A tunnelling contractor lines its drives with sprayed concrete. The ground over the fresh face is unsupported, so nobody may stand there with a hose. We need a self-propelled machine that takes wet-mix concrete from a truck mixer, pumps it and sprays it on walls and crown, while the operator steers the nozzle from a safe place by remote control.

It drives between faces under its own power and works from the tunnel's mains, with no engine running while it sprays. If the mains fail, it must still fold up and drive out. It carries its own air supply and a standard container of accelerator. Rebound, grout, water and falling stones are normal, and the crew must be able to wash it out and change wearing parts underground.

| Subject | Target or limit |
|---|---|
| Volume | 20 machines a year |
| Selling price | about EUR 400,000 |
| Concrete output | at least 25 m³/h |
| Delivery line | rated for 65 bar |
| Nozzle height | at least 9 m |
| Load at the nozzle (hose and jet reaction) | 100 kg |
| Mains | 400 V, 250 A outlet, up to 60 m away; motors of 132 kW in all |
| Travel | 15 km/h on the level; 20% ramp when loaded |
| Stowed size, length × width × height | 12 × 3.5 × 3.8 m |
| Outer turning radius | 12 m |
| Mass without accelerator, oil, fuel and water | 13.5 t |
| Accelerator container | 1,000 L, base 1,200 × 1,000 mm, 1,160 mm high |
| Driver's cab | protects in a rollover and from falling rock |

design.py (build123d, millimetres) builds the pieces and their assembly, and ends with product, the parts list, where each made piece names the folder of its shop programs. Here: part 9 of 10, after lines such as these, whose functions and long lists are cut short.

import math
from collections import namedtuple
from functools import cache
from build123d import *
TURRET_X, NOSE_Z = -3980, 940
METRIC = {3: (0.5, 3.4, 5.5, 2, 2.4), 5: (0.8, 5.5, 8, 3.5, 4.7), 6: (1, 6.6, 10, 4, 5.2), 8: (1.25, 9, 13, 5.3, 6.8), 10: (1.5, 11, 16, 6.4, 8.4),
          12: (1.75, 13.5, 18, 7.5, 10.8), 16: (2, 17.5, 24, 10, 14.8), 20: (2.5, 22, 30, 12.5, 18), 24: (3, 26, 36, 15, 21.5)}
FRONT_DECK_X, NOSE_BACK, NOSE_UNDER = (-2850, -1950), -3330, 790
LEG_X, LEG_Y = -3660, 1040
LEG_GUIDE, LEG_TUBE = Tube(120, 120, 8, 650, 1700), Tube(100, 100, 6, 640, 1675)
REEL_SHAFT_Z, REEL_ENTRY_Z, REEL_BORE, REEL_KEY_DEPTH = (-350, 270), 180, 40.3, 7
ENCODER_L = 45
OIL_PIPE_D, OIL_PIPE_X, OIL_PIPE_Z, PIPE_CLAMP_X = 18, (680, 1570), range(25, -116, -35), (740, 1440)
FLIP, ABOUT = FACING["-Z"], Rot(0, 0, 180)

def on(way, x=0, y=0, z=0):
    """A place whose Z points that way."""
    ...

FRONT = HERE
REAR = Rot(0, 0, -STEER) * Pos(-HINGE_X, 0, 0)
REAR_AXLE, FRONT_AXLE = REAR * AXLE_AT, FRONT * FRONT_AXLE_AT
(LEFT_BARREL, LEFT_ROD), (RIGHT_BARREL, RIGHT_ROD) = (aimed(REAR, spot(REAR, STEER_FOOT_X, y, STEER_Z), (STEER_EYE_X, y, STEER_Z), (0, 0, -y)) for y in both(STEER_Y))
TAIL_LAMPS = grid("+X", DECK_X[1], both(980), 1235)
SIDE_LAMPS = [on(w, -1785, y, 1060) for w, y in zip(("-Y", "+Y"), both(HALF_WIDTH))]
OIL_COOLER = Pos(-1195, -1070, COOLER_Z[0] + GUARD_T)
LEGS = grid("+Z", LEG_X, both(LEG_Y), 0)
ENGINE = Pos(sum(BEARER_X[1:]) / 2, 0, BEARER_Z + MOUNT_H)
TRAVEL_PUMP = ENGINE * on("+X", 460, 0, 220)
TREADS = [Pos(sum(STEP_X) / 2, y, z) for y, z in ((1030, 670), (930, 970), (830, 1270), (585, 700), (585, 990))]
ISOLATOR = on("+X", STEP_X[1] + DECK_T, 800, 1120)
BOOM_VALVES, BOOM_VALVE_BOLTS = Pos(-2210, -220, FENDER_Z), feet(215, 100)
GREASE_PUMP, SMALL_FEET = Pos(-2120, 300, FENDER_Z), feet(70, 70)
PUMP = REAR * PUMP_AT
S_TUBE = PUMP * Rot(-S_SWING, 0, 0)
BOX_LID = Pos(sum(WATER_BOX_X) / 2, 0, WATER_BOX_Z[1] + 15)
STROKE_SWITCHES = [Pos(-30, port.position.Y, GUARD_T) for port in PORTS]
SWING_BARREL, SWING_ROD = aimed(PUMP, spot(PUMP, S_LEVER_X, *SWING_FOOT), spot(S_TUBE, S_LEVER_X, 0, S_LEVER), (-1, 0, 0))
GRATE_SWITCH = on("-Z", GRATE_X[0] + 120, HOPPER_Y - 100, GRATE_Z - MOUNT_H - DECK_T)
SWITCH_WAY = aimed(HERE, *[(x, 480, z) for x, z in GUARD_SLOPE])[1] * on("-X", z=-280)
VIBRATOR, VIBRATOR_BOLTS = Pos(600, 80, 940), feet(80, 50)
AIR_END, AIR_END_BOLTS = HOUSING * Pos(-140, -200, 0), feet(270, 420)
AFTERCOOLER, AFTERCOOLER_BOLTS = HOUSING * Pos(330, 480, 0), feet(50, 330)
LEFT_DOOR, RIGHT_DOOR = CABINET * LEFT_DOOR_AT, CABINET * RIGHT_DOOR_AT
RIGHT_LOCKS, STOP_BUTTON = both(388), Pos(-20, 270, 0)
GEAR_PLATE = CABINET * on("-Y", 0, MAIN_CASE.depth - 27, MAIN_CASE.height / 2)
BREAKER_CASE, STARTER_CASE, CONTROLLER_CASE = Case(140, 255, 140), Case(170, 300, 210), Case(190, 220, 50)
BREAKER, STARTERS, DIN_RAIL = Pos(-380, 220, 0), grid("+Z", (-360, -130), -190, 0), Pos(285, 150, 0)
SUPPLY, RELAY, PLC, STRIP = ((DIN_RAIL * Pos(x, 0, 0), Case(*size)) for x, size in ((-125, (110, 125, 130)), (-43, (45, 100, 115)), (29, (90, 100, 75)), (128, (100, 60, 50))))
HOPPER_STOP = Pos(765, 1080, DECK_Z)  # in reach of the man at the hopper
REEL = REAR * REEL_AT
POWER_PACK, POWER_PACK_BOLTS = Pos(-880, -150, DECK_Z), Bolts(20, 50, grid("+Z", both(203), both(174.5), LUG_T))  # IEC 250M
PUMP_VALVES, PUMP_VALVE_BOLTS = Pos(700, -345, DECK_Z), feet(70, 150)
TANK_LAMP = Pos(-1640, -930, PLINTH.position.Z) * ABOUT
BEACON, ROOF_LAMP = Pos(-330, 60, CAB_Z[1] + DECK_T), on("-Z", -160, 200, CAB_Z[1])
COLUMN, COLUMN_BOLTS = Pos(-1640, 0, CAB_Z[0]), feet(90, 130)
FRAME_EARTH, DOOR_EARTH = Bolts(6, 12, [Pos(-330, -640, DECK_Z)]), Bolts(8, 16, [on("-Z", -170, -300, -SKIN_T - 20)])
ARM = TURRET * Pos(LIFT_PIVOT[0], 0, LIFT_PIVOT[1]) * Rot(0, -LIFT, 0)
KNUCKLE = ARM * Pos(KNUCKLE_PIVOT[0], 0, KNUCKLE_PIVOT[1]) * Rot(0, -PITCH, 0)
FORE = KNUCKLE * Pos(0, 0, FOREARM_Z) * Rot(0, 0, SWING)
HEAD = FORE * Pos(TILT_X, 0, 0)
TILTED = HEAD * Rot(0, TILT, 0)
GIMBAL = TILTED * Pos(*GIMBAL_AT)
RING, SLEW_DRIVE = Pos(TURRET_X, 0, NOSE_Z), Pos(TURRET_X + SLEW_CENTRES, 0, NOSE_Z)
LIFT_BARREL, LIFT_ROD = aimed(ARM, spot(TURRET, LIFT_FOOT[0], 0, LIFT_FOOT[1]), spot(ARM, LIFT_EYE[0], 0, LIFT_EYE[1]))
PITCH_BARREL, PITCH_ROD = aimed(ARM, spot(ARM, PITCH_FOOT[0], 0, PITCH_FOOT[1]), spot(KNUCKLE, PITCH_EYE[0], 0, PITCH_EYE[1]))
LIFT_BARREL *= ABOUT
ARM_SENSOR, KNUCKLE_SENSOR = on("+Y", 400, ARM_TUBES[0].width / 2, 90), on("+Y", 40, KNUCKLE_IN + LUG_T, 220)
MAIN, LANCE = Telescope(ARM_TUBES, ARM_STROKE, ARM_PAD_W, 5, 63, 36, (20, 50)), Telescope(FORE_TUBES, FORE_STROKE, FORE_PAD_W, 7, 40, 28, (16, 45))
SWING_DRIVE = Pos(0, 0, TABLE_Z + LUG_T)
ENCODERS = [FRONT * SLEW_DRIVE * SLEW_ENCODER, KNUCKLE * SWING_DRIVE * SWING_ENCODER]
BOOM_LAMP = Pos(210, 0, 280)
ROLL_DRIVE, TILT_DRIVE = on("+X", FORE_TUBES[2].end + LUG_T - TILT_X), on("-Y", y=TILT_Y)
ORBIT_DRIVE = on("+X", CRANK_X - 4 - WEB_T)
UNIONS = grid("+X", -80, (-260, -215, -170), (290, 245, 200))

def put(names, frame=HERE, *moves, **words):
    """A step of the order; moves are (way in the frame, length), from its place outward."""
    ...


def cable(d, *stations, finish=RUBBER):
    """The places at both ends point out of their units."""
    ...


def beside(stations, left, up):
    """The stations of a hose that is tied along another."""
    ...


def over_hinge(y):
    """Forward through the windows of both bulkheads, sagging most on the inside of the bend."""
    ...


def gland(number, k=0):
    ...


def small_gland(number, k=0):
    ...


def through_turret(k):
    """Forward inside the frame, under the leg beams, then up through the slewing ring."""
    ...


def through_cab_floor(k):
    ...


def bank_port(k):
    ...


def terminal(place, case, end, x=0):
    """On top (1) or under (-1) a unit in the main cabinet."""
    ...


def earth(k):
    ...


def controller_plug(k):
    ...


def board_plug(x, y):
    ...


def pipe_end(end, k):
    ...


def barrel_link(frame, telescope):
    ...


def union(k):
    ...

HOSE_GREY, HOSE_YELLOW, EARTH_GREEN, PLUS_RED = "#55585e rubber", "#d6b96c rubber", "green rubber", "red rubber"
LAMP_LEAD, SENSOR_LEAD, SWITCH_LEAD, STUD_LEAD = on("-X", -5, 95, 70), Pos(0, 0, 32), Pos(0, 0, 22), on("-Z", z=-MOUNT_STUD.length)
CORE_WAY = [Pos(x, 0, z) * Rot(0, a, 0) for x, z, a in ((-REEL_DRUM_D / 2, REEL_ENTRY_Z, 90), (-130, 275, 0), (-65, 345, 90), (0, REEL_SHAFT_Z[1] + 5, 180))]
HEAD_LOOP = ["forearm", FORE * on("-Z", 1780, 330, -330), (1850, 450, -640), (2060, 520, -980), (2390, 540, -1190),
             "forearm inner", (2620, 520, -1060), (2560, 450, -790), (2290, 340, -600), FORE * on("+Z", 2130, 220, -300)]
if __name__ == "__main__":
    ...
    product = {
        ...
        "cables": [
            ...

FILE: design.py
            cable(22, "front frame", bank_port(1), (-2380, -30, 1380), (-2750, -240, 1290), (-2750, -300, 980), (-2740, -170, 900), FRONT * on("-X", FRONT_DECK_X[0], -90, 920),  # lift
                  (-2920, -120, 900), (-2960, -350, 830), (-3120, -370, 950), *through_turret(2), "turret", (0, -85, 130), (240, -130, 220), "lift barrel", LIFT_BARREL * on("+Y", 88, 25, 150)),
            cable(24, "front frame", bank_port(2), (-2340, 0, 1370), (-2650, -110, 1360), (-2830, -280, 1160), (-2780, -300, 970), (-2780, -170, 900),
                  FRONT * on("-X", FRONT_DECK_X[0], -130, 890), (-3060, -370, 870), *through_turret(4), "turret", (-200, -40, 120), (-440, -230, 170), (-650, -190, 200),
                  (-630, -30, 260), "main arm", ARM * MAIN.rod_bolts[0].places[0] * Pos(0, 0, METRIC[20][3])),
            cable(14, "arm middle", *barrel_link(ARM, MAIN)),  # from the first barrel to the second
            cable(22, "front frame", bank_port(3), (-2310, 10, 1350), (-2750, -20, 1300), (-2780, -40, 930), FRONT * on("-X", FRONT_DECK_X[0], -40, 890),  # slew
                  FRONT * SLEW_DRIVE * on("+X", 110, 0, -345)),
            cable(8, "front frame", FRONT * GREASE_PUMP * on("-X", -52, 0, 60), (-2250, 230, 1450), (-2400, 120, 1390), (-2740, 400, 1280),  # grease
                  FRONT * on("-X", FRONT_DECK_X[0], 150, 880), (-2930, 400, 870), (-3530, 150, 850), (-3630, 130, 730), FRONT * on("-X", LEG_X - 40, 150, 720),
                  FRONT * RING * Rot(0, 0, 40) * on("-X", 270, 0, 40)),
            cable(22, "front frame", bank_port(4), (-2230, -10, 1370), (-2450, -360, 1340), FRONT * on("-X", FRONT_DECK_X[0], -280, 1050), (-3160, -410, 1090),  # left leg
                  FRONT * on("-X", NOSE_BACK, -430, NOSE_Z + 45), FRONT * on("-Y", LEG_X + 85, -750, 1000), (-3560, -910, 1330), (-3550, -900, 1810),
                  FRONT * LEGS[0] * Pos(0, 0, LEG_GUIDE.end)),
            cable(22, "front frame", bank_port(5), (-2150, -10, 1400), (-2630, 390, 1290), FRONT * on("-X", FRONT_DECK_X[0], 280, 1050), (-3170, 400, 1060),  # right leg
                  FRONT * on("-X", NOSE_BACK, 430, NOSE_Z + 45), FRONT * on("+Y", LEG_X + 85, 750, 1000), (-3550, 910, 1360), (-3550, 920, 1800),
                  FRONT * LEGS[1] * Pos(0, 0, LEG_GUIDE.end)),
            cable(18, "knuckle", KNUCKLE * UNIONS[6] * on("-Z", z=-70), "arm inner", (1480, -170, 380), (1440, -250, 370), (1480, -300, 310), (1530, -260, 260),  # pitch
                  (1510, -100, 250), (1340, -40, 220), (1220, -50, 250), "pitch barrel", PITCH_BARREL * Pos(83, 10, 185)),
            cable(28, "knuckle", union(2), (140, -300, 20), (330, -310, -90), (480, -310, 80), (430, -300, 400), "forearm", (-390, 130, 10),  # forearm stages, likewise
                  FORE * LANCE.rod_bolts[0].places[0] * Pos(0, 0, METRIC[16][3])),
            cable(14, "forearm middle", *barrel_link(FORE, LANCE)),
            *[cable(18, "knuckle", union(u), KNUCKLE * on("+Z", 170 + 14 * k, -450 + 22 * (k % 3), 350), "forearm", (80, 430, OIL_PIPE_Z[4 - k] / 2 - 80),  # to the pipes along the forearm
                  (430, 210, OIL_PIPE_Z[4 - k]), pipe_end(0, 4 - k)) for k, u in enumerate((0, 3, 1, 4, 7))],
            cable(20, "knuckle", union(8), (200, -130, 280), KNUCKLE * SWING_DRIVE * on("-Z", 235, 250, 8)),  # swing
            cable(18, "forearm", pipe_end(1, 4), *beside(HEAD_LOOP, 0, -20), HEAD * ROLL_DRIVE * on("+X", 35, 97, 105)),  # roll
            cable(18, "forearm", pipe_end(1, 3), *beside(HEAD_LOOP, 19, -6), HEAD * ROLL_DRIVE * on("+X", 35, 97, 145)),  # roll
            cable(18, "forearm", pipe_end(1, 2), *beside(HEAD_LOOP, -19, -6), (2410, 180, 110), "roll bracket", HEAD * TILT_DRIVE * on("+Y", 0, 112, 105)),  # tilt
            cable(18, "forearm", pipe_end(1, 1), *beside(HEAD_LOOP, 12, 16), (2330, 150, -130), (2680, 40, 190), "roll bracket", HEAD * TILT_DRIVE * on("+Y", 0, 112, 145)),  # tilt
            cable(18, "forearm", pipe_end(1, 0), *beside(HEAD_LOOP, -12, 16), (2660, 10, 60), (2490, -200, 410), "tilt arm", GIMBAL * ORBIT_DRIVE * on("-Z", z=-135)),  # orbit
            cable(14, "tilt arm", GIMBAL * ORBIT_DRIVE * on("+X", 38, 0, -100), TILTED * on("-Z", -300, -200, -60), (2570, -20, 20), "roll bracket",  # its return goes by check valves into the tilt line that is open to the tank
                  HEAD * TILT_DRIVE * on("-X", -35, 95, 125)),
            # 400 V
            *[cable(d, "reel", *[REEL * p * Pos(u, v, 0) for p in CORE_WAY], REEL * Pos(-u, v, REEL_SHAFT_Z[0]))  # the trailing cable's three cores and earth, to the slip ring
              for d, u, v in ((15, 11, 0), (15, 0, 11), (15, -11, 0), (12, 0, -11))],
            cable(38, "rear frame", terminal(BREAKER, BREAKER_CASE, 1), (-990, -830, 2500), (-830, -820, 2480), gland(2), (-70, -510, 1580), (180, -470, 1900),  # slip ring to breaker
                  REEL * on("-X", -57, 0, -370)),
            cable(12, "rear frame", earth(1), (-680, -800, 2030), gland(3), (-230, -670, 1550), (300, -460, 1840), REEL * on("-X", -57, 0, -425), finish=EARTH_GREEN),  # earth, from the slip ring
            cable(12, "rear frame", earth(2), (-610, -800, 2030), gland(4, 8), REAR * FRAME_EARTH.places[0] * Pos(0, 0, 4), finish=EARTH_GREEN),  # to the frame
            cable(6, "left door", LEFT_DOOR * DOOR_EARTH.places[0] * Pos(0, 0, 5), LEFT_DOOR * on("+Y", -255, -100, -60), "rear frame", LEFT_DOOR * on("+Y", -265, 200, -110),  # to the doors
                  (-1160, -1040, 2300), earth(0), finish=EARTH_GREEN),
            cable(6, "right door", RIGHT_DOOR * DOOR_EARTH.places[0] * Pos(0, 0, 5), RIGHT_DOOR * on("+Y", -175, -100, -60), "rear frame",
                  RIGHT_DOOR * on("+Y", -200, 200, -120), (-170, -900, 1830), earth(3), finish=EARTH_GREEN),
            cable(26, "rear frame", terminal(BREAKER, BREAKER_CASE, -1, -40), terminal(STARTERS[0], STARTER_CASE, 1, -60)),
            cable(26, "rear frame", GEAR_PLATE * BREAKER * on("+X", BREAKER_CASE.width / 2, -105, 45), terminal(STARTERS[1], STARTER_CASE, 1)),
            cable(9, "rear frame", terminal(BREAKER, BREAKER_CASE, -1, 55), (-790, -810, 2120), terminal(*SUPPLY, -1)),
            cable(28, "rear frame", terminal(STARTERS[0], STARTER_CASE, -1), (-780, -890, 1590), gland(0), (-680, -40, 1970), REAR * POWER_PACK * on("+X", 90, 160, 500)),  # power pack, with its earth core
            cable(28, "rear frame", terminal(STARTERS[1], STARTER_CASE, -1, -40), (-810, -860, 1640), (-650, -860, 1610), gland(1), (-720, -590, 1550), (-1190, -320, 1550),  # compressor, likewise
                  (-1400, -290, 1330), (-1490, -320, 1330), (-1560, -440, 1420), (-1630, -750, 1420), (-1710, -780, 1570), (-1700, -600, 1730),
                  REAR * AIR_END * on("+X", 250, -200, 300)),
            cable(10, "rear frame", REAR * AIR_END * on("+X", 250, -100, 300), (-1850, -50, 1810), REAR * AFTERCOOLER * on("-X", -150, 0, 420)),  # its fan
            # 24 V and signals, rear
            cable(8, "rear frame", terminal(*SUPPLY, 1), terminal(*STRIP, 1, 30)),
            cable(5, "rear frame", terminal(*STRIP, 1, 0), terminal(*RELAY, 1, 10)),
            cable(5, "rear frame", terminal(*STRIP, 1, -30), (-310, -800, 2280), terminal(*PLC, 1, 20)),
            cable(6, "right door", RIGHT_DOOR * STOP_BUTTON * on("-Z", z=-50), RIGHT_DOOR * on("-Y", -190, 100, -50), "rear frame", RIGHT_DOOR * on("-Y", -200, -200, -110),  # stop button
                  terminal(*RELAY, 1, -10)),
            cable(5, "rear frame", terminal(*RELAY, -1, -15), (-830, -820, 2030), terminal(STARTERS[0], STARTER_CASE, 1, 70)),  # enables the starters
            cable(5, "rear frame", terminal(*RELAY, -1, -5), terminal(STARTERS[1], STARTER_CASE, 1, 70)),
            cable(6, "rear frame", terminal(*RELAY, -1, 10), board_plug(-63, 35)),  # switched supply of the board
            cable(4, "rear frame", terminal(*PLC, -1, -35), board_plug(-31, -35)),  # commands
            cable(4, "rear frame", terminal(*PLC, -1, -25), (-360, -800, 2050), board_plug(-3, -35)),
            cable(4, "rear frame", terminal(*PLC, -1, -15), board_plug(25, -35)),
            cable(4, "rear frame", terminal(*PLC, -1, -5), board_plug(53, -35)),
            cable(7, "rear frame", board_plug(-27, 35), gland(3, 1), (-210, -740, 1660), (400, -550, 1690), REAR * PUMP_VALVES * Pos(-65, -85, 207)),  # piston valve
            cable(7, "rear frame", board_plug(1, 35), (-410, -800, 1780), gland(3, 2), (400, -560, 1650), REAR * PUMP_VALVES * Pos(65, -85, 207)),
            cable(7, "rear frame", board_plug(29, 35), (-450, -800, 1680), gland(3, 3), (-240, -720, 1690), (230, -500, 1600), (440, -430, 1550), (600, -360, 1760),  # S-tube valve
                  REAR * PUMP_VALVES * Pos(-65, 0, 207)),
            cable(7, "rear frame", board_plug(57, 35), (-350, -800, 1670), gland(3, 4), (-160, -700, 1660), (380, -540, 1700), REAR * PUMP_VALVES * Pos(65, 0, 207)),
            cable(7, "rear frame", terminal(*PLC, -1, 8), (-290, -810, 1890), gland(3, 5), (-270, -730, 1720), (380, -420, 1660), REAR * PUMP_VALVES * Pos(-65, 85, 207)),  # dosing valve
            cable(5, "rear frame", terminal(*PLC, -1, 18), (-200, -820, 1990), gland(3, 6), (-340, -240, 1480), PUMP * BOX_LID * STROKE_SWITCHES[0] * SWITCH_LEAD),  # stroke switches
            cable(5, "rear frame", terminal(*PLC, -1, 28), (-280, -830, 2100), gland(3, 7), (-460, -320, 1550), PUMP * BOX_LID * STROKE_SWITCHES[1] * SWITCH_LEAD),
            cable(6, "rear frame", terminal(*RELAY, -1, 8), (-330, -860, 1780), gland(5, 2), (-30, -215, 1550), (400, 65, 1550), (630, 215, 1500), (775, 320, 1475), (865, 600, 1200),  # hopper's stop
                  (830, 800, 1080), (775, 960, 1100), REAR * HOPPER_STOP * on("-Z", z=-50)),
            cable(5, "rear frame", terminal(*RELAY, -1, 18), (-430, -860, 1800), gland(3, 8), (100, -520, 1620), (520, -350, 1650), (610, -240, 1730), (760, -130, 1730),  # grate switch
                  PUMP * SWITCH_WAY, PUMP * GRATE_SWITCH * SWITCH_LEAD),
            cable(16, "rear frame", terminal(*STRIP, -1, -40), (-270, -810, 1950), gland(4), (-950, -380, 1540), (-1090, -450, 1570), (-1280, -320, 1530), (-1430, -200, 1330),  # 24 V, stop loop and CAN to the front
                  (-1680, -130, 1400), (-1950, -80, 1280), (-1940, -100, 1110), *over_hinge(-100), (-480, -160, 1110), (-360, -290, 1140), (-320, -420, 1240),
                  (-650, -660, 1750), small_gland(2) * FLIP, (-1130, -960, 2000), controller_plug(4)),
            cable(7, "rear frame", terminal(*STRIP, -1, -25), (-180, -800, 2020), gland(4, 2), (-20, -610, 1580), (690, -530, 1630), (825, -560, 1530),  # tail lamps
                  (822, -620, 1440), (820, -780, 1435), (822, -815, 1300), REAR * TAIL_LAMPS[0] * on("+Y", 25, 125, 25)),
            cable(7, "rear frame", terminal(*STRIP, -1, -15), gland(4, 4), (-40, -200, 1540), (390, 80, 1540), (620, 230, 1490), (760, 330, 1470), (850, 610, 1220),
                  REAR * TAIL_LAMPS[1] * on("-Y", 25, -125, 25)),
            cable(8, "rear frame", terminal(*STRIP, -1, -5), (-200, -840, 1710), gland(4, 6), (-550, -280, 1510), (-770, -410, 1310), (-1020, -430, 950), (-1120, -770, 1000),  # oil cooler's fan
                  REAR * OIL_COOLER * on("+Y", 0, 170, 192)),
            cable(18, "rear frame", terminal(*STRIP, -1, 15), (-140, -820, 2020), gland(5, 4), (-20, -590, 1660), (700, -500, 1610), PUMP * on("+X", 10, -660, 320),  # vibrator, plus and minus
                  *[PUMP * Pos(x, -665, z) * Rot(0, a, 0) for x, z, a in ((240, 380, 58), (410, 600, 20), (490, 900, 20))], PUMP * on("+Y", 565, -560, 1130),
                  PUMP * VIBRATOR * on("-Y", -15, -45, 182) * Rot(-20, 0, 0)),
            cable(18, "rear frame", terminal(*STRIP, -1, 38), (-150, -870, 2030), gland(5, 8), (-130, -690, 1620), (80, -740, 1670), (420, -520, 1670), (730, -510, 1680),
                  (830, -580, 1590), PUMP * on("+X", -20, -660, 170), *[PUMP * Pos(x, -675, z) * Rot(0, a, 0) for x, z, a in ((210, 210, 60), (390, 420, 20), (520, 890, 20))],
                  PUMP * on("+Y", 600, -560, 1120), PUMP * VIBRATOR * on("-Y", 15, -45, 182) * Rot(-20, 0, 0)),

            # 24 V and signals, front
            cable(12, "front frame", FRONT * TREADS[3] * on("+Y", 220, 64, 210), (-970, 770, 1190), FRONT * TREADS[4] * on("+Y", 220, 64, 210)),  # battery link
            cable(12, "front frame", FRONT * TREADS[3] * on("-X", 211, -55, 210), (-990, 440, 930), FRONT * ENGINE * on("+Y", 200, 170, 180)),  # minus
            cable(12, "front frame", FRONT * TREADS[4] * on("-X", 211, -55, 210), (-970, 650, 1230), (-740, 690, 1160), FRONT * ISOLATOR * on("-Y", 15, -45, 30),  # plus, to the switch and its fuses
                  finish=PLUS_RED),
            cable(12, "front frame", FRONT * ISOLATOR * on("-Y", -15, -45, 30), (-730, 630, 1300), (-940, 430, 1180), (-880, 150, 1190), (-860, -10, 1230), (-1050, -320, 980),  # starter and alternator
                  FRONT * ENGINE * on("-Y", 150, -265, 180), finish=PLUS_RED),
            cable(10, "front frame", controller_plug(11), small_gland(1, 4), (-1170, -700, 1920), (-900, -690, 1900), (-410, -520, 1490), (-430, 410, 1470), (-680, 520, 1410),  # the controller's supply
                  FRONT * ISOLATOR * on("-X", -30, 0, 30), finish=PLUS_RED),
            cable(7, "front frame", controller_plug(8), small_gland(2, 7), (-680, -660, 1830), (-450, -520, 1370), (-380, -460, 1170), (-350, -350, 1130), (-560, -60, 1140),  # travel pump's swash plate
                  FRONT * TRAVEL_PUMP * on("-X", -105, 0, 200)),
            cable(12, "front frame", controller_plug(9), (-1080, -900, 1980), small_gland(2, 2), (-1440, -630, 1400), (-1320, -440, 1200), (-1250, -270, 1110),  # minus and engine CAN
                  FRONT * ENGINE * on("+X", -50, -235, 330)),
            cable(10, "front frame", controller_plug(3), (-1170, -930, 2060), small_gland(2, 5), (-1590, -650, 1790), (-1910, -390, 1650), (-1890, -60, 1450),  # display, pedals and the cab's stop switch
                  through_cab_floor(8), FRONT * COLUMN * on("-X", -65, 0, 120)),
            cable(12, "front frame", controller_plug(0), (-1320, -930, 2070), (-1340, -910, 2010), small_gland(0, 1), (-1700, -610, 1800),  # boom valves, and on into the sleeve
                  FRONT * BOOM_VALVES * Pos(176, -35, 140)),
            cable(7, "front frame", controller_plug(5), small_gland(0, 3), (-1530, -820, 1890), FRONT * TANK_LAMP * LAMP_LEAD),  # lamps
            cable(7, "front frame", controller_plug(10), small_gland(0, 5), (-1690, -800, 1920), (-1740, -1160, 990), (-1770, -1070, 1020), FRONT * SIDE_LAMPS[0] * STUD_LEAD),
            cable(7, "front frame", controller_plug(1), (-1280, -910, 2070), small_gland(0, 7), (-1600, -640, 1910), (-1910, -440, 1700), (-1920, -90, 1610), (-1910, 360, 1500),
                  (-1840, 580, 1380), (-1720, 1010, 1010), FRONT * SIDE_LAMPS[1] * STUD_LEAD),
            cable(8, "front frame", FRONT * COLUMN * on("+Y", 0, 90, 60), (-1120, 130, 1530), (-610, 90, 1850), (-510, 80, 2440), (-260, 70, 2710), FRONT * BEACON * STUD_LEAD),  # beacon
            cable(8, "front frame", FRONT * COLUMN * on("+Y", 25, 90, 60), (-1050, 160, 1550), (-630, 130, 1820), (-500, 150, 2490), (-250, 120, 2820),  # roof lamp
                  FRONT * BEACON * Pos(-90, 0, 0), (-130, 380, 3130), FRONT * ROOF_LAMP * on("-Y", 25, -115, 80)),
            cable(7, "front frame", controller_plug(2), small_gland(1, 2), (-1610, -640, 1920), (-1920, -410, 1770), (-1940, 0, 1470),  # grease pump
                  FRONT * GREASE_PUMP * on("-Y", 0, -52, 60)),
            cable(7, "front frame", controller_plug(7), small_gland(1, 6), (-1640, -690, 1890), (-1920, -370, 1390), (-1960, -300, 1250), (-2140, -390, 1250),  # inclinometers
                  (-2650, -420, 1080), (-2800, -280, 890), FRONT * on("-X", FRONT_DECK_X[0], -95, 880), (-2970, -400, 740), *through_turret(3), "turret", (-40, 140, 70),
                  (310, 170, 690), "main arm", ARM * ARM_SENSOR * SENSOR_LEAD),
            cable(7, "knuckle", union(5), (190, -130, 210), (180, 150, 220), KNUCKLE * KNUCKLE_SENSOR * SENSOR_LEAD),
            cable(7, "knuckle", KNUCKLE * KNUCKLE_SENSOR * on("+X", 30, 0, 20), (230, 110, 270), (260, -200, 340), (240, -260, 420), ENCODERS[1] * Pos(0, 0, ENCODER_L)),  # swing encoder, on the inclinometers' bus
            cable(7, "front frame", FRONT * BOOM_VALVES * on("+Y", -185, 75, 30), (-2390, -20, 1400), (-2740, -80, 1280), (-2770, -10, 950), FRONT * on("-X", FRONT_DECK_X[0], 0, 900),  # slew encoder, on the valve bank's bus
                  (-3200, 0, 640), ENCODERS[0] * on("+X", 21, 0, 30)),
            cable(12, "knuckle", union(6), (150, -240, 330), "forearm", (-200, 200, -60), (-100, 130, 0), (90, 120, -70), (270, 120, 10), (220, 130, 200), (110, 130, 300),  # boom lamp
                  FORE * BOOM_LAMP * LAMP_LEAD),
        ],
        "order": [
            put("Rear rail-1"),
            put("Rear bulkhead-1", REAR, ("-X", 20)),
            put("Rear rail-2", REAR, ("+Y", 50)),
            put("Transfer wall-1", REAR, ("-Z", 380)),
            put("Axle wall-1..2", REAR, ("-Z", 300)),
            put("Rear tongue-1..4", REAR, ("-X", 20)),
            put("Steering anchor-1", REAR, ("-Z", 270)),
            put("Steering anchor-2", REAR, ("+Z", 610)),
            put("Steering anchor-3", REAR, ("-Z", 270)),
            put("Steering anchor-4", REAR, ("+Z", 610)),
            put("Swing anchor-1", REAR, ("-Y", 20)),
            put("Swing anchor-2", REAR, ("-Y", 20)),
            put("Swing anchor-3", REAR, ("+Y", 20)),
            put("Swing anchor-4", REAR, ("+Y", 20)),
            put("Rear deck-1", REAR, ("+Z", 20)),
            put("Rear splash plate-1", REAR, ("-Y", 20)),
            put("Rear splash plate-2", REAR, ("+Y", 20)),
            put("Tail plate-1", REAR, ("-Y", 20)),
            put("Tail plate-2", REAR, ("+Y", 20)),
            put("Deck beam-1", REAR, ("-Y", 20)),
            put("Deck beam-2", REAR, ("+Y", 20)),
            put("Deck beam-3", REAR, ("-Y", 100)),
            put("Deck beam-4", REAR, ("+Y", 100)),
            put("Rear skirt-1", REAR, ("-Y", 20)),
            put("Rear skirt-2", REAR, ("+Y", 20)),
            put("Cooler box-1", REAR, ("-Y", 720)),
            put("Cooler roof-1", REAR, ("-Y", 720)),
            put("Reel pedestal-1", REAR, ("+Z", 20)),
            put("Pedestal cap-1", REAR, ("+Z", 20)),
            put("Guide arm-1", REAR, ("+X", 20)),
            put("Guide bar-1..2", REAR, ("-Y", 20)),
            put("Guide end-1", REAR, ("-Y", 20)),
            put("Tank bearer-1..2", REAR, ("+Z", 20)),
            put("Pipe bracket-1..2", REAR, ("-Y", 20)),
            put("Pipe outrigger-1", REAR, ("-Y", 20)),
            put("Transfer box-1, Transfer shaft-1", REAR_AXLE, ("-Z", 320)),
            put("Bolt M16x45-1", REAR_AXLE, ("-X", 45), ("-Z", 260)),
            put("Bolt M16x45-2", REAR_AXLE, ("-X", 720)),
            put("Bolt M16x45-3", REAR_AXLE, ("-X", 45), ("-Z", 320)),
            put("Bolt M16x45-4", REAR_AXLE, ("-X", 720)),
            {"group": "rear axle", "steps": [
                put("Axle housing-1, Axle hub-1..2, Axle pinion-1"),
                {"group": "back hanger", "steps": [
                    put("Axle hanger-1"),
                    put("Hanger boss-1", REAR_AXLE, ("+X", 70)),
                    put("Axle bush-1", REAR_AXLE, ("-X", 70)),
                    put("Grease nipple-26", REAR_AXLE, ("+X", 25)),
                ]},
                put("@back hanger", REAR_AXLE, ("+X", 80)),
                {"group": "fore hanger", "steps": [
                    put("Axle hanger-2"),
                    put("Hanger boss-2", REAR_AXLE, ("+X", 70)),
                    put("Axle bush-2", REAR_AXLE, ("+X", 70)),
                    put("Grease nipple-27", REAR_AXLE, ("-X", 25)),
                ]},
                put("@fore hanger", REAR_AXLE, ("-X", 170)),
            ]},
            put("@rear axle", REAR_AXLE, ("-Z", 300)),
            put("Bolt M20x50-1..4", REAR_AXLE, ("+X", 70)),
            put("Bolt M20x50-5", REAR_AXLE, ("-X", 70), ("-Z", 500)),
            put("Bolt M20x50-6", REAR_AXLE, ("-X", 100), ("+Z", 870)),
            put("Bolt M20x50-7", REAR_AXLE, ("-X", 100), ("+Z", 870)),
            put("Bolt M20x50-8", REAR_AXLE, ("-X", 70), ("-Z", 500)),
            put("Rear propeller shaft-1", REAR_AXLE, ("-Z", 260)),
            put("Bolt M10x35-1", REAR_AXLE, ("+X", 45), ("-Z", 110)),
            put("Bolt M10x35-2", REAR_AXLE, ("+X", 45), ("-Z", 140)),
            put("Bolt M10x35-3", REAR_AXLE, ("+X", 45), ("-Z", 180)),
            put("Bolt M10x35-4", REAR_AXLE, ("+X", 45), ("+Y", 1140)),
            put("Bolt M10x35-5", REAR_AXLE, ("+X", 45), ("+Y", 1180)),
            put("Bolt M10x35-6", REAR_AXLE, ("+X", 45), ("-Z", 180)),
            put("Bolt M10x35-7", REAR_AXLE, ("+X", 45), ("-Z", 140)),
            put("Bolt M10x35-8", REAR_AXLE, ("+X", 45), ("-Z", 110)),
            put("Bolt M10x35-9", REAR_AXLE, ("-X", 45), ("+Y", 1150)),
            put("Bolt M10x35-10", REAR_AXLE, ("-X", 45), ("-Z", 200)),
            put("Bolt M10x35-11", REAR_AXLE, ("-X", 45), ("-Z", 160)),
            put("Bolt M10x35-12", REAR_AXLE, ("-X", 45), ("-Z", 140)),
            put("Bolt M10x35-13", REAR_AXLE, ("-X", 45), ("-Z", 140)),
            put("Bolt M10x35-14", REAR_AXLE, ("-X", 45), ("-Z", 160)),
            put("Bolt M10x35-15", REAR_AXLE, ("-X", 45), ("-Z", 200)),
            put("Bolt M10x35-16", REAR_AXLE, ("-X", 45), ("+Y", 1190)),
            put("Steering barrel-1, Steering rod-1", LEFT_BARREL, ("+Z", 490)),
            put("Steering barrel-2, Steering rod-2", RIGHT_BARREL, ("+Z", 510)),
            put("Steering pin-1..2", REAR, ("+Z", 690)),
            put("Bolt M8x25-1..4", REAR, ("+Z", 610)),
            put("Grease nipple-1..2", REAR, ("+Z", 670)),
            {"group": "front frame", "steps": [
                put("Front rail-1"),
                put("Front bulkhead-1", FRONT, ("+X", 20)),
                put("Front rail-2", FRONT, ("-X", 20)),
                put("Front wall-1..2", FRONT, ("+Z", 20)),
                put("Engine bearer-1..3", FRONT, ("-Z", 90)),
                put("Leg beam-1", FRONT, ("-X", 50)),
                put("Nose plate-1", FRONT, ("+Z", 550)),
                put("Front tongue-1..2", FRONT, ("+X", 20)),
                put("Steering arm-1..4", FRONT, ("+X", 20)),
                put("Axle seat-1..2", FRONT, ("-Z", 20)),
                put("Cab bracket-1", FRONT, ("-Y", 20)),
                put("Cab bracket-2", FRONT, ("+Y", 20)),
                put("Cab bracket-3", FRONT, ("+Z", 40)),
                put("Cab bracket-4", FRONT, ("+Z", 40)),
                put("Front deck-1", FRONT, ("+Z", 80)),
                put("Front fender-1", FRONT, ("-Y", 20)),
                put("Front fender-2", FRONT, ("+Y", 20)),
                put("Front skirt-1", FRONT, ("-Y", 20)),
                put("Front skirt-2", FRONT, ("+Y", 20)),
                put("Rest post-1..2", FRONT, ("+Z", 20)),
                put("Rest post-3", FRONT, ("+Z", 20)),
                put("Leg beam-2..3", FRONT, ("-Z", 250)),
                put("Leg web-1..2", FRONT, ("-Y", 20)),
                put("Leg web-3..4", FRONT, ("+Y", 20)),
                put("Leg guide-1", FRONT, ("-Y", 40)),
                put("Leg guide-2", FRONT, ("+Y", 40)),
                put("Leg cap-1..2", FRONT, ("+Z", 70)),
                put("Leg collar-1..2", FRONT, ("-Z", 80)),
                put("Step cheek-1..2", FRONT, ("+Y", 20)),
                put("Tread-1..3", FRONT, ("+Z", 20)),
                put("Tread-4", FRONT, ("-Z", 20)),
                put("Tread-5", FRONT, ("+Z", 25), ("+Y", 20)),
                put("Tank outrigger-1..2", FRONT, ("-Y", 20)),
                put("Tank back-1", FRONT, ("-Y", 20)),
                put("Tank partition-1", FRONT, ("-Y", 20)),
                put("Fuel tank shell-1", FRONT, ("-Y", 20)),
                put("Fuel tank floor-1", FRONT, ("-Y", 20)),
                put("Oil tank shell-1", FRONT, ("-Y", 160)),
                put("Oil tank floor-1", FRONT, ("-Y", 20)),
                put("Weld boss-2..5", FRONT, ("+Z", 740)),
                put("Weld boss-6", FRONT, ("+Y", 25), ("+Z", 840)),
                put("Weld boss-7", FRONT, ("+Y", 25), ("+Z", 840)),
                put("Weld boss-8..11", FRONT, ("+Z", 570)),
                put("Weld boss-12", FRONT, ("+Y", 25), ("+Z", 670)),
                put("Weld boss-13", FRONT, ("+Y", 25), ("+Z", 670)),
                put("Weld boss-14", FRONT, ("+Z", 170)),
                put("Weld boss-15", FRONT, ("-X", 25), ("+Z", 550)),
                put("Tank apron-3", FRONT, ("-Y", 140)),
                put("Weld boss-16", FRONT, ("+Z", 340)),
                put("Weld boss-17", FRONT, ("+Z", 220)),
                put("Weld boss-18", FRONT, ("+Z", 220)),
                put("Weld boss-19", FRONT, ("+Y", 25), ("+Z", 340)),
                put("Weld boss-1", FRONT, ("+Z", 110)),
                put("Tank apron-1", FRONT, ("+Z", 880)),
                put("Tank apron-2", FRONT, ("+Z", 600)),
                put("Tank top-1", FRONT, ("+Z", 20)),
                put("Cabinet plinth-1", FRONT, ("+Z", 20)),
                put("Hinge bush-1", FRONT, ("-Z", 50)),
                put("Hinge bush-2", FRONT, ("+Z", 45), ("-Y", 20)),
                put("Hinge bush-3", FRONT, ("-Z", 45), ("-Y", 20)),
                put("Hinge bush-4", FRONT, ("+Z", 50)),
            ]},
            put("@front frame", FRONT, ("-X", 250)),
            put("Hinge pin-1", REAR, ("-Z", 140)),
            put("Hinge pin-2", REAR, ("+Z", 140)),
            put("Bolt M8x25-5..6", REAR, ("-Z", 40)),
            put("Bolt M8x25-7..8", REAR, ("+Z", 40)),
            put("Grease nipple-3", REAR, ("-Z", 190)),
            put("Grease nipple-4", REAR, ("+Z", 660)),
            put("Steering pin-3..4", FRONT, ("+Z", 460)),
            put("Bolt M8x25-9..12", FRONT, ("+Z", 380)),
            put("Grease nipple-5..6", FRONT, ("+Z", 1110)),
            put("Axle housing-2, Axle hub-3..4, Axle pinion-2", FRONT_AXLE, ("-Z", 170)),
            put("Bolt M20x50-9", FRONT_AXLE, ("+Z", 70), ("-Y", 660)),
            put("Bolt M20x50-10", FRONT_AXLE, ("+Z", 330), ("-Y", 790)),
            put("Bolt M20x50-11", FRONT_AXLE, ("+Z", 330), ("-Y", 1580)),
            put("Bolt M20x50-12", FRONT_AXLE, ("+Z", 70), ("+Y", 660)),
            put("Bolt M20x50-13", FRONT_AXLE, ("+Z", 70), ("-Y", 660)),
            put("Bolt M20x50-14", FRONT_AXLE, ("+Z", 330), ("-Y", 790)),
            put("Bolt M20x50-15", FRONT_AXLE, ("+Z", 330), ("-Y", 1580)),
            put("Bolt M20x50-16", FRONT_AXLE, ("+Z", 70), ("+Y", 660)),
            put("Middle propeller shaft-1, Propeller cross-1..2, Slip sleeve-1, Slip shaft-1, Front propeller shaft-1, Centre bearing-1..2", REAR_AXLE, ("-Z", 370)),
            put("Bolt M12x35-1", REAR, ("+X", 95), ("-Z", 360)),
            put("Bolt M12x35-2", REAR, ("+X", 95), ("-Z", 360)),
            put("Bolt M12x35-3", FRONT, ("-X", 95), ("-Z", 360)),
            put("Bolt M12x35-4", FRONT, ("-X", 95), ("-Z", 360)),
            put("Bolt M10x35-17", FRONT, ("+X", 45), ("+Y", 1180)),
            put("Bolt M10x35-18", FRONT, ("+X", 45), ("-Z", 220)),
            put("Bolt M10x35-19", FRONT, ("+X", 45), ("-Z", 180)),
            put("Bolt M10x35-20", FRONT, ("+X", 45), ("-Z", 150)),
            put("Bolt M10x35-21", FRONT, ("+X", 45), ("-Z", 150)),
            put("Bolt M10x35-22", FRONT, ("+X", 45), ("-Z", 180)),
            put("Bolt M10x35-23", FRONT, ("+X", 45), ("-Z", 220)),
            put("Bolt M10x35-24", FRONT, ("+X", 45), ("+Y", 1140)),
            put("Bolt M10x35-25", REAR_AXLE, ("-X", 45), ("+Y", 1070)),
            put("Bolt M10x35-26", REAR_AXLE, ("-X", 45), ("-Z", 210)),
            put("Bolt M10x35-27", REAR_AXLE, ("-X", 45), ("-Z", 180)),
            put("Bolt M10x35-28", REAR_AXLE, ("-X", 45), ("-Z", 150)),
            put("Bolt M10x35-29", REAR_AXLE, ("-X", 45), ("-Z", 150)),
            put("Bolt M10x35-30", REAR_AXLE, ("-X", 45), ("-Z", 180)),
            put("Bolt M10x35-31", REAR_AXLE, ("-X", 45), ("-Z", 220)),
            put("Bolt M10x35-32", REAR_AXLE, ("-X", 45), ("+Y", 1110)),
            put("Rubber mount-1..5", FRONT, ("+Z", 40)),
            put("Lock nut M12-1", FRONT, ("-Z", 25), ("-Y", 340)),
            {"group": "engine", "steps": [
                put("Engine-1"),
                put("Travel pump-1", FRONT, ("+X", 20)),
                put("Bolt M12x35-5..8", FRONT, ("+X", 350)),
            ]},
            put("@engine", FRONT, ("+Z", 1510)),
            put("Bolt M12x35-9..12", FRONT, ("+Z", 1460)),
            put("Battery-1..2", FRONT, ("+Y", 20)),
            put("Bolt M12x35-13", FRONT, ("+Z", 45), ("+Y", 120)),
            put("Bolt M12x35-14", FRONT, ("+Z", 45), ("+Y", 120)),
            put("Bolt M12x35-15..16", FRONT, ("+Z", 500)),
            put("Lock nut M12-2..3", FRONT, ("-Z", 60)),
            put("Lock nut M12-4", FRONT, ("-Z", 70), ("+Y", 120)),
            put("Lock nut M12-5", FRONT, ("-Z", 70), ("+Y", 120)),
            put("Plate grommet-1", FRONT, ("+X", 30)),
            put("Battery switch-1", FRONT, ("+X", 20)),
            put("Bolt M6x12-1..2", FRONT, ("+X", 110)),
            put("Boom valve bank-1", FRONT, ("+Z", 20)),
            put("Bolt M12x35-17..20", FRONT, ("+Z", 180)),
            put("Lock nut M12-6", FRONT, ("-Z", 1050)),
            put("Lock nut M12-7", FRONT, ("-Z", 150), ("-X", 440)),
            put("Lock nut M12-8..9", FRONT, ("-Z", 30)),
            put("Grease pump-1", FRONT, ("+Z", 20)),
            put("Bolt M12x35-21..24", FRONT, ("+Z", 300)),
            put("Lock nut M12-10", FRONT, ("-Z", 150), ("-X", 670)),
            put("Lock nut M12-11", FRONT, ("-Z", 220), ("-Y", 1550)),
            put("Lock nut M12-12..13", FRONT, ("-Z", 1050)),
            put("Side lamp-1", FRONT, ("-Y", 40)),
            put("Side lamp-2", FRONT, ("+Y", 40)),
            put("Lock nut M12-14", FRONT, ("+Y", 25), ("-Z", 150)),
            put("Lock nut M12-15", FRONT, ("-Y", 25), ("-Z", 150)),
            put("Leg barrel-1, Leg rod-1", FRONT, ("-Z", 1090)),
            put("Leg barrel-2, Leg rod-2", FRONT, ("-Z", 1090)),
            put("Bolt M10x35-33..40", FRONT, ("+Z", 90)),
            {"group": "left leg", "steps": [
                put("Leg-1"),
                put("Leg strip-1", FRONT, ("+Z", 20)),
                put("Leg strip-2", FRONT, ("+Z", 20)),
                put("Leg strip-3", FRONT, ("+Z", 20)),
                put("Leg strip-4", FRONT, ("+Z", 20)),
                put("Leg foot-1", FRONT, ("-Z", 20)),
                put("Leg collar-3", FRONT, ("-Z", 20)),
            ]},
            put("@left leg", FRONT, ("-Z", 1060)),
            put("Bolt M20x50-17", FRONT, ("-Z", 90)),
            {"group": "right leg", "steps": [
                put("Leg-2"),
                put("Leg strip-5", FRONT, ("+Z", 20)),
                put("Leg strip-6", FRONT, ("+Z", 20)),
                put("Leg strip-7", FRONT, ("+Z", 20)),
                put("Leg strip-8", FRONT, ("+Z", 20)),
                put("Leg foot-2", FRONT, ("-Z", 20)),
                put("Leg collar-4", FRONT, ("-Z", 20)),
            ]},
            put("@right leg", FRONT, ("-Z", 1060)),
            put("Bolt M20x50-18", FRONT, ("-Z", 90)),
            put("Oil cooler-1", REAR, ("-Y", 270)),
            put("Bolt M8x16-1..4", REAR, ("-Z", 40)),
            put("Vent grille-1", REAR, ("-Z", 670)),
            put("Bolt M8x16-5..8", REAR, ("-Y", 40)),
            put("Tail lamp-1..2", REAR, ("+X", 20)),
            put("Bolt M6x12-3..6", REAR, ("+X", 80)),
            {"group": "concrete pump", "steps": [
                put("Trough-1"),
                put("Hopper front wall-1", PUMP, ("-X", 20)),
                put("Hopper back wall-1", PUMP, ("+X", 20)),
                put("Hopper flange-1", PUMP, ("+Z", 20)),
                put("Hopper side-1..2", PUMP, ("+Z", 20)),
                put("Hopper rib-1", PUMP, ("-Y", 50)),
                put("Hopper rib-2", PUMP, ("+Y", 50)),
                put("Hopper lug-1", PUMP, ("-Y", 70)),
                put("Hopper lug-2", PUMP, ("+Y", 70)),
                put("Hopper back-1", PUMP, ("+Z", 1120)),
                put("Splash guard-1", PUMP, ("+Z", 1120)),
                put("Grate ledge-1", PUMP, ("+X", 12), ("+Z", 780)),
                put("Grate ledge-2", PUMP, ("+X", 12), ("+Z", 780)),
                put("Grate ledge-3..4", PUMP, ("+Z", 780)),
                put("Cylinder register-1..2", PUMP, ("-X", 60)),
                put("Pump bracket-1..2", PUMP, ("-X", 100)),
                put("Hopper cheek-1..2", PUMP, ("-X", 30)),
                put("Swing anchor-5", PUMP, ("-X", 50)),
                put("Swing anchor-6", PUMP, ("-Z", 310)),
                put("Large collar-1", PUMP, ("-Z", 20)),
                put("Drain flange-1", PUMP, ("-Z", 20)),
                put("Bolt M12x45-1", PUMP, ("+Z", 60), ("-Y", 60)),
                put("Bolt M12x45-2", PUMP, ("+Z", 60), ("+Y", 60)),
                put("Lock nut M12-16", PUMP, ("-Z", 210)),
                put("Lock nut M12-17", PUMP, ("-Z", 210)),
                put("Large gasket-1", PUMP, ("-Z", 20)),
                {"group": "drain gate", "steps": [
                    put("Drain gate-1"),
                    put("Drain lever-1", PUMP, ("-Z", 20)),
                ]},
                put("@drain gate", PUMP, ("-Z", 20)),
                put("Bolt M16x45-5", PUMP, ("-Z", 260)),
                put("Tommy screw-1", PUMP, ("-Z", 250)),
                put("Wear plate-1", PUMP, ("+X", 25), ("+Z", 690)),
                put("Bolt M16x45-6..9", PUMP, ("-X", 90)),
                {"group": "S-tube", "steps": [
                    put("S-tube-1"),
                    put("S-tube socket-1", S_TUBE, ("-X", 20)),
                    put("S-tube journal-1", S_TUBE, ("+X", 20)),
                    put("S-tube arm-1", S_TUBE, ("+Z", 250)),
                    put("S-tube hub-1", S_TUBE, ("-X", 120)),
                    put("Rubber spring-1", S_TUBE, ("-X", 60)),
                    put("Cutting ring-1", S_TUBE, ("-X", 50)),
                ]},
                put("@S-tube", PUMP, ("+Z", 1670)),
                {"group": "outlet", "steps": [
                    put("Outlet housing-1"),
                    put("Outlet seal-1", PUMP, ("-X", 90)),
                    put("Outlet bush-1", PUMP, ("-X", 80)),
                    put("Outlet seal-2", PUMP, ("-X", 30)),
                    put("Grease nipple-7", PUMP, ("+X", 140)),
                ]},
                put("@outlet", PUMP, ("+X", 220)),
                put("Bolt M16x45-10..15", PUMP, ("+X", 210)),
                {"group": "shaft bearing", "steps": [
                    put("Shaft housing-1"),
                    put("Shaft seal-1", PUMP, ("+X", 50)),
                    put("Shaft seal-2", PUMP, ("+X", 30)),
                    put("Shaft bush-1", PUMP, ("-X", 110)),
                    put("Grease nipple-8", PUMP, ("-Z", 40)),
                    put("S-tube shaft-1", S_TUBE, ("+X", 300)),
                    put("S-tube key-1", S_TUBE, ("-Z", 60)),
                ]},
                put("@shaft bearing", PUMP, ("-X", 520)),
                put("Bolt M16x45-16..19", PUMP, ("-X", 330)),
                {"group": "swing lever", "steps": [
                    put("Lever hub-1"),
                    put("Lever arm-1", S_TUBE, ("+Z", 60)),
                    put("Lever arm-2", S_TUBE, ("+Z", 60)),
                ]},
                put("@swing lever", S_TUBE, ("-X", 100)),
                put("Shaft nut-1", PUMP, ("+X", 60), ("+Z", 1400)),
                put("Shaft nut-2", S_TUBE, ("-X", 120)),
                put("Shaft nut-3", S_TUBE, ("-X", 90)),
                put("Swing barrel-1, Swing rod-1", SWING_BARREL, ("+X", 100), ("+Y", 100)),
                put("Swing pin-1", PUMP, ("-X", 100)),
                put("Bolt M8x25-13..14", PUMP, ("-X", 50)),
                put("Grease nipple-11", PUMP, ("-X", 80)),
                put("Swing pin-2", S_TUBE, ("-X", 100)),
                put("Bolt M8x25-15..16", S_TUBE, ("-X", 50)),
                put("Grease nipple-12", S_TUBE, ("-X", 110)),
                put("Cylinder gasket-1..2", PUMP, ("-X", 290)),
                put("Concrete cylinder-1", PUMP, ("-X", 300)),
                put("Concrete cylinder-2", PUMP, ("-X", 1100)),
                put("Tie rod-1..4", PUMP, ("-X", 1190)),
                {"group": "water box", "steps": [
                    put("Water box back-1"),
                    put("Water box tub-1", PUMP, ("-X", 20)),
                    put("Suction valve-1", PUMP, ("-Z", 20)),
                    put("Water box front-1", PUMP, ("-X", 20)),
                    put("Water box bracket-1..2", PUMP, ("-X", 20)),
                    put("Cylinder register-3..4", PUMP, ("+X", 20)),
                    put("Cylinder gasket-3..4", PUMP, ("+X", 40)),
                ]},
                put("@water box", PUMP, ("-X", 110)),
                put("Nut M20-1", PUMP, ("-X", 25), ("-Y", 240)),
                put("Nut M20-2", PUMP, ("-X", 25), ("-Y", 250)),
                put("Nut M20-3", PUMP, ("-X", 25), ("-Z", 230)),
                put("Nut M20-4", PUMP, ("-X", 25), ("+Y", 250)),
                {"group": "left piston", "steps": [
                    put("Piston body-1"),
                    put("Guide band-1", PUMP, ("+X", 100)),
                    put("Piston cup-1", PUMP, ("+X", 40)),
                    put("Piston plate-1", PUMP, ("+X", 20)),
                    put("Bolt M12x90-1..4", PUMP, ("-X", 140)),
                    put("Piston spool-1", PUMP, ("-X", 30)),
                    put("Bolt M12x45-3", PUMP, ("-X", 55), ("-Z", 60)),
                    put("Bolt M12x45-4", PUMP, ("-X", 55), ("-Y", 60)),
                    put("Bolt M12x45-5", PUMP, ("-X", 55), ("+Z", 60)),
                    put("Bolt M12x45-6", PUMP, ("-X", 55), ("+Y", 60)),
                    put("Drive barrel-1, Drive rod-1", PUMP, ("-X", 20)),
                    put("Bolt M12x45-7", PUMP, ("-X", 55), ("-Z", 90)),
                    put("Bolt M12x45-8", PUMP, ("-X", 55), ("-Y", 90)),
                    put("Bolt M12x45-9", PUMP, ("-X", 55), ("+Z", 90)),
                    put("Bolt M12x45-10", PUMP, ("-X", 55), ("+Y", 90)),
                ]},
                put("@left piston", PUMP, ("-X", 580)),
                {"group": "right piston", "steps": [
                    put("Piston body-2"),
                    put("Guide band-2", PUMP, ("+X", 100)),
                    put("Piston cup-2", PUMP, ("+X", 40)),
                    put("Piston plate-2", PUMP, ("+X", 20)),
                    put("Bolt M12x90-5..8", PUMP, ("-X", 140)),
                    put("Piston spool-2", PUMP, ("-X", 30)),
                    put("Bolt M12x45-11", PUMP, ("-X", 55), ("-Z", 60)),
                    put("Bolt M12x45-12", PUMP, ("-X", 55), ("-Y", 60)),
                    put("Bolt M12x45-13", PUMP, ("-X", 55), ("+Z", 60)),
                    put("Bolt M12x45-14", PUMP, ("-X", 55), ("+Y", 60)),
                    put("Drive barrel-2, Drive rod-2", PUMP, ("-X", 20)),
                    put("Bolt M12x45-15", PUMP, ("-X", 55), ("-Z", 80)),
                    put("Bolt M12x45-16", PUMP, ("-X", 55), ("-Y", 80)),
                    put("Bolt M12x45-17", PUMP, ("-X", 55), ("+Z", 80)),
                    put("Bolt M12x45-18", PUMP, ("-X", 55), ("+Y", 80)),
                ]},
                put("@right piston", PUMP, ("-X", 2390)),
                put("Bolt M20x50-19", PUMP, ("-X", 70), ("+Z", 240)),
                put("Bolt M20x50-20", PUMP, ("-X", 1160)),
                put("Bolt M20x50-21", PUMP, ("-X", 70), ("+Z", 60)),
                put("Bolt M20x50-22..24", PUMP, ("-X", 1160)),
                put("Bolt M20x50-25", PUMP, ("-X", 70), ("+Z", 60)),
                put("Bolt M20x50-26", PUMP, ("-X", 1160)),
                put("Water box lid-1", PUMP, ("+Y", 730)),
                put("Bolt M8x16-9..10", PUMP, ("+Z", 670)),
                put("Proximity switch-1..2", PUMP, ("+Z", 780)),
                put("Proximity switch-3", PUMP, ("-Z", 100), ("-Y", 40), ("+Z", 20)),
                {"group": "agitator", "steps": [
                    put("Agitator tube-1"),
                    put("Agitator paddle-1", PUMP, ((0.7071, 0.0, 0.7071), 20)),
                    put("Agitator paddle-2", PUMP, ((-0.7071, 0.0, -0.7071), 20)),
                    put("Agitator paddle-3", PUMP, ((0.7071, 0.0, -0.7071), 20)),
                    put("Agitator paddle-4", PUMP, ((-0.7071, 0.0, 0.7071), 20)),
                    put("Agitator paddle-5", PUMP, ((0.7071, 0.0, 0.7071), 20)),
                    put("Agitator paddle-6", PUMP, ((-0.7071, 0.0, -0.7071), 20)),
                    put("Agitator paddle-7", PUMP, ((0.7071, 0.0, -0.7071), 20)),
                    put("Agitator paddle-8", PUMP, ((-0.7071, 0.0, 0.7071), 20)),
                ]},
                put("@agitator", PUMP, ("+Z", 350)),
                {"group": "left agitator bearing", "steps": [
                    put("Agitator housing-1"),
                    put("Agitator seal-1", PUMP, ("+Y", 30)),
                    put("Agitator bush-1", PUMP, ("-Y", 70)),
                ]},
                put("@left agitator bearing", PUMP, ("-Y", 80)),
                {"group": "right agitator bearing", "steps": [
                    put("Agitator housing-2"),
                    put("Agitator seal-2", PUMP, ("-Y", 30)),
                    put("Agitator bush-2", PUMP, ("+Y", 70)),
                ]},
                put("@right agitator bearing", PUMP, ("+Y", 80)),
                put("Bolt M12x35-25..28", PUMP, ("-Y", 90)),
                put("Bolt M12x35-29..32", PUMP, ("+Y", 90)),
                put("Lock nut M12-18", PUMP, ("+Y", 25), ("+Z", 120)),
                put("Lock nut M12-19", PUMP, ("+Y", 25), ("+Z", 120)),
                put("Lock nut M12-20", PUMP, ("+Y", 25), ("+Z", 250)),
                put("Lock nut M12-21", PUMP, ("+Y", 25), ("+Z", 250)),
                put("Lock nut M12-22", PUMP, ("-Y", 25), ("+Z", 250)),
                put("Lock nut M12-23", PUMP, ("-Y", 25), ("+Z", 250)),
                put("Lock nut M12-24", PUMP, ("-Y", 25), ("+Z", 120)),
                put("Lock nut M12-25", PUMP, ("-Y", 25), ("+Z", 120)),
                put("Agitator motor-1, Agitator shaft-1", PUMP, ("+Y", 160)),
                put("Agitator stub-1", PUMP, ("-Y", 160)),
                put("Bolt M12x90-9", PUMP, ("+X", 100), ("+Z", 190)),
                put("Bolt M12x90-10", PUMP, ("+X", 100), ("+Z", 190)),
                put("Lock nut M12-26", PUMP, ("-X", 25), ("+Z", 190)),
                put("Lock nut M12-27", PUMP, ("-X", 25), ("+Z", 190)),
                put("Agitator cap-1", PUMP, ("-Y", 20)),
                put("Grease nipple-9", PUMP, ((0.9239, 0.0, 0.3827), 25), ("-Y", 50)),
                put("Grease nipple-10", PUMP, ((0.9239, 0.0, -0.3827), 310)),
                put("Bolt M10x35-41..44", PUMP, ("-Y", 50)),
                put("Bolt M10x35-45..48", PUMP, ("+Y", 220)),
                put("Rubber mount-6..9", PUMP, ("+Z", 780)),
                put("Lock nut M12-28", PUMP, ("-Z", 40), ("+Y", 100), ("+Z", 820)),
                put("Lock nut M12-29", PUMP, ("-Z", 40), ("-Y", 100), ("+Z", 820)),
                put("Lock nut M12-30", PUMP, ("-Z", 40), ("+Y", 100), ("+Z", 230)),
                put("Lock nut M12-31", PUMP, ("-Z", 40), ("-Y", 100), ("+Z", 230)),
                {"group": "grate", "steps": [
                    put("Grate bearer-1"),
                    put("Grate bar-1..12", PUMP, ("+Z", 20)),
                    put("Grate bearer-2", PUMP, ("-Z", 20)),
                    put("Hopper lug-3..4", PUMP, ("+Z", 40)),
                    put("Vibrator stand-1", PUMP, ("+Z", 20)),
                ]},
                put("@grate", PUMP, ("+Z", 500), ("+X", 420)),
                put("Bolt M12x35-33..36", PUMP, ("+Z", 730)),
                {"group": "grate flap", "steps": [
                    put("Hopper rib-3"),
                    put("Grate bar-13..17", PUMP, ("+Z", 60)),
                    put("Hopper rib-4", PUMP, ("-Z", 70)),
                    put("Hopper lug-5..6", PUMP, ("+Z", 50)),
                ]},
                put("@grate flap", PUMP, ("+Z", 500), ("+X", 420)),
                put("Bolt M12x45-19", PUMP, ("+X", 55), ("+Z", 610)),
                put("Bolt M12x45-20", PUMP, ("-X", 55), ("+Z", 370)),
                put("Lock nut M12-32", PUMP, ("-X", 25), ("+Z", 650)),
                put("Lock nut M12-33", PUMP, ("+X", 25), ("+Z", 320)),
                put("Vibrator-1", PUMP, ("+Z", 20)),
                put("Bolt M12x35-37..40", PUMP, ("+Z", 240)),
                put("Lock nut M12-34", PUMP, ("-Z", 40), ("-Y", 100), ("+X", 20)),
                put("Lock nut M12-35", PUMP, ("-Z", 40), ("-Y", 180), ("+X", 20)),
                put("Lock nut M12-36", PUMP, ("-Z", 40), ("-Y", 100), ("+X", 20)),
                put("Lock nut M12-37", PUMP, ("-Z", 40), ("-Y", 180), ("+X", 20)),
                put("Side flap-1", PUMP, ("-Y", 20)),
                put("Side flap-2", PUMP, ("+Y", 20)),
                put("Side strip-1", PUMP, ("-Y", 20)),
                put("Side strip-2", PUMP, ("+Y", 20)),
                put("Bolt M8x25-17..19", PUMP, ("-Y", 50)),
                put("Bolt M8x25-20..22", PUMP, ("+Y", 50)),
                put("Lock nut M8-1", PUMP, ("+Y", 12), ("+Z", 20)),
                put("Lock nut M8-2", PUMP, ("+Y", 12), ("+Z", 20)),
                put("Lock nut M8-3", PUMP, ("+Y", 12), ("+Z", 60)),
                put("Lock nut M8-4", PUMP, ("-Y", 12), ("+Z", 60)),
                put("Lock nut M8-5", PUMP, ("-Y", 12), ("+Z", 20)),
                put("Lock nut M8-6", PUMP, ("-Y", 12), ("+Z", 20)),
                put("Back flap-1", PUMP, ("+X", 20)),
                put("Back strip-1", PUMP, ("+X", 20)),
                put("Bolt M8x25-23..27", PUMP, ("+X", 50)),
                put("Lock nut M8-7", PUMP, ("-X", 12), ("+Z", 60)),
                put("Lock nut M8-8", PUMP, ("-X", 12), ("+Z", 60)),
                put("Lock nut M8-9", PUMP, ("-X", 12), ("+Z", 60)),
                put("Lock nut M8-10", PUMP, ("-X", 12), ("+Z", 60)),
                put("Lock nut M8-11", PUMP, ("-X", 12), ("+Z", 60)),
            ]},
            put("@concrete pump", PUMP, ("+Z", 120), ("+X", 2580)),
            put("Bolt M20x50-27", REAR, ("-Y", 800)),
            put("Bolt M20x50-28", REAR, ("-Y", 840)),
            put("Bolt M20x50-29", REAR, ("-Y", 65), ("-Z", 750)),
            put("Bolt M20x50-31", REAR, ("-Y", 60), ("-Z", 840)),
            put("Bolt M20x50-30", REAR, ("-Y", 50), ("-Z", 610)),
            put("Bolt M20x50-32", REAR, ("-Y", 50), ("-Z", 630)),
            put("Bolt M20x50-33", REAR, ("-Y", 65), ("-Z", 780)),
            put("Bolt M20x50-34", REAR, ("-Y", 65), ("-Z", 940)),
            put("Bolt M20x50-35", REAR, ("-Y", 1210)),
            put("Bolt M20x50-36", REAR, ("-Y", 1210)),
            put("Bolt M20x50-37", REAR, ("+Y", 720)),
            put("Bolt M20x50-38", REAR, ("+Y", 720)),
            put("Bolt M20x50-39", REAR, ("+Y", 65), ("-Z", 750)),
            put("Bolt M20x50-41", REAR, ("+Y", 60), ("-Z", 840)),
            put("Bolt M20x50-40", REAR, ("+Y", 50), ("-Z", 610)),
            put("Bolt M20x50-42", REAR, ("+Y", 50), ("-Z", 630)),
            put("Bolt M20x50-43", REAR, ("+Y", 65), ("-Z", 780)),
            put("Bolt M20x50-44", REAR, ("+Y", 65), ("-Z", 940)),
            put("Bolt M20x50-45", REAR, ("+Y", 750)),
            put("Bolt M20x50-46", REAR, ("+Y", 750)),
            {"group": "compressor", "steps": [
                put("Skid floor-1"),
                put("Skid end beam-1..2", REAR, ("-Z", 20)),
                put("Skid long beam-1", REAR, ("-Z", 120)),
                put("Skid long beam-2", REAR, ("-Z", 120)),
                put("Skid long beam-3", REAR, ("-Z", 120)),
                put("Housing post-1..4", REAR, ("+Z", 20)),
                put("Housing roof-1", REAR, ("+Z", 50)),
                put("Clinch nut-1", REAR, ("-X", 220), ("-Y", 20)),
                put("Clinch nut-2", REAR, ("-X", 220), ("-Y", 20)),
                put("Clinch nut-3", REAR, ("-Y", 220), ("+X", 20)),
                put("Clinch nut-4", REAR, ("-Y", 220), ("+X", 20)),
                put("Clinch nut-5", REAR, ("-Y", 220), ("+X", 20)),
                put("Clinch nut-6", REAR, ("-Y", 220), ("+X", 20)),
                put("Clinch nut-7", REAR, ("+X", 220), ("-Y", 20)),
                put("Clinch nut-8", REAR, ("+X", 220), ("-Y", 20)),
                put("Clinch nut-9", REAR, ("+X", 220), ("-Y", 20)),
                put("Clinch nut-10", REAR, ("+X", 220), ("-Y", 20)),
                put("Clinch nut-11", REAR, ("+Y", 220), ("+X", 20)),
                put("Clinch nut-12", REAR, ("+Y", 220), ("+X", 20)),
                put("Clinch nut-13", REAR, ("+Y", 220), ("+X", 20)),
                put("Clinch nut-14", REAR, ("+Y", 220), ("+X", 20)),
                put("Clinch nut-15", REAR, ("-X", 220), ("-Y", 20)),
                put("Clinch nut-16", REAR, ("-X", 220), ("-Y", 20)),
            ]},
            put("Return filter-1", FRONT, ("+X", 500), ("+Z", 1130)),
            put("Bolt M8x25-42", FRONT, ("+X", 35), ("+Z", 870)),
            put("Bolt M8x25-43", FRONT, ("+X", 35), ("+Z", 750)),
            put("Bolt M8x25-44", FRONT, ("+X", 35), ("+Z", 730)),
            put("Bolt M8x25-45", FRONT, ("+X", 35), ("-Y", 1000)),
            put("@compressor", REAR, ("+Z", 1100)),
            put("Bolt M12x20-1", REAR, ("+Z", 130), ("-Y", 1460)),
            put("Bolt M12x20-2", REAR, ("+Z", 130), ("+Y", 610)),
            put("Bolt M12x20-3", REAR, ("+Z", 130), ("-X", 4680)),
            put("Bolt M12x20-4", REAR, ("+Z", 420), ("-X", 2580)),
            put("Aftercooler-1", REAR, ("-Y", 120), ("-X", 4110)),
            put("Air end-1", REAR, ("+Z", 30), ("+Y", 100), ("-X", 770), ("+Y", 190)),
            put("Bolt M12x35-41", REAR, ("+Z", 45), ("-X", 710)),
            put("Bolt M12x35-42", REAR, ("+Z", 45), ("-X", 50)),
            put("Bolt M12x35-43", REAR, ("+Z", 45), ("-Y", 310)),
            put("Bolt M12x35-44", REAR, ("+Z", 45), ("-Y", 1150)),
            put("Lock nut M12-38", REAR, ("-Z", 120)),
            put("Lock nut M12-39", REAR, ("-Z", 100), ("-Y", 20)),
            put("Lock nut M12-40..41", REAR, ("-Z", 1000)),
            put("Bolt M12x35-45", REAR, ("+Z", 45), ("-X", 60)),
            put("Bolt M12x35-46", REAR, ("+Z", 40), ("+Y", 40), ("+X", 100), ("+Y", 20)),
            put("Bolt M12x35-47", REAR, ("+Z", 40), ("+X", 40), ("+Y", 40)),
            put("Bolt M12x35-48", REAR, ("+Z", 45), ("+Y", 50)),
            put("Lock nut M12-42..43", REAR, ("-Z", 610)),
            put("Lock nut M12-44", REAR, ("-Z", 20), ("-Y", 1140), ("-Z", 470)),
            put("Lock nut M12-45", REAR, ("-Z", 120)),
            put("Bolt M12x35-49", REAR, ("+Z", 45), ("-Y", 480)),
            put("Bolt M12x35-50", REAR, ("+Z", 45), ("+Y", 50)),
            put("Bolt M12x35-51", REAR, ("+Z", 500), ("-X", 840)),
            put("Bolt M12x35-52", REAR, ("+Z", 330), ("+X", 50)),
            put("Lock nut M12-46", REAR, ("-Z", 856), ("-Y", 100)),
            put("Lock nut M12-47", REAR, ("-Z", 120)),
            put("Lock nut M12-48", REAR, ("-Z", 856), ("-Y", 100)),
            put("Lock nut M12-49", REAR, ("-Z", 850)),
            put("Housing end panel-1", REAR, ("-Y", 810)),
            put("Housing end panel-2", REAR, ("+Y", 290)),
            put("Housing side panel-1..2", REAR, ("+Y", 1880)),
            put("Bolt M6x12-7", REAR, ("+X", 12), ("-Y", 1740)),
            put("Bolt M6x12-8", REAR, ("+X", 30)),
            put("Bolt M6x12-9..12", REAR, ("+Y", 30)),
            put("Bolt M6x12-13..14", REAR, ("-X", 30)),
            put("Bolt M6x12-15", REAR, ("-X", 12), ("-Y", 20)),
            put("Bolt M6x12-16", REAR, ("-X", 30)),
            put("Bolt M6x12-17..20", REAR, ("-Y", 30)),
            put("Bolt M6x12-21..22", REAR, ("+X", 30)),
            put("Power pack motor-1", REAR, ("+Z", 1010)),
            put("Bolt M20x50-47..50", REAR, ("+Z", 1030)),
            put("Nut M20-5", REAR, ("-Z", 1180)),
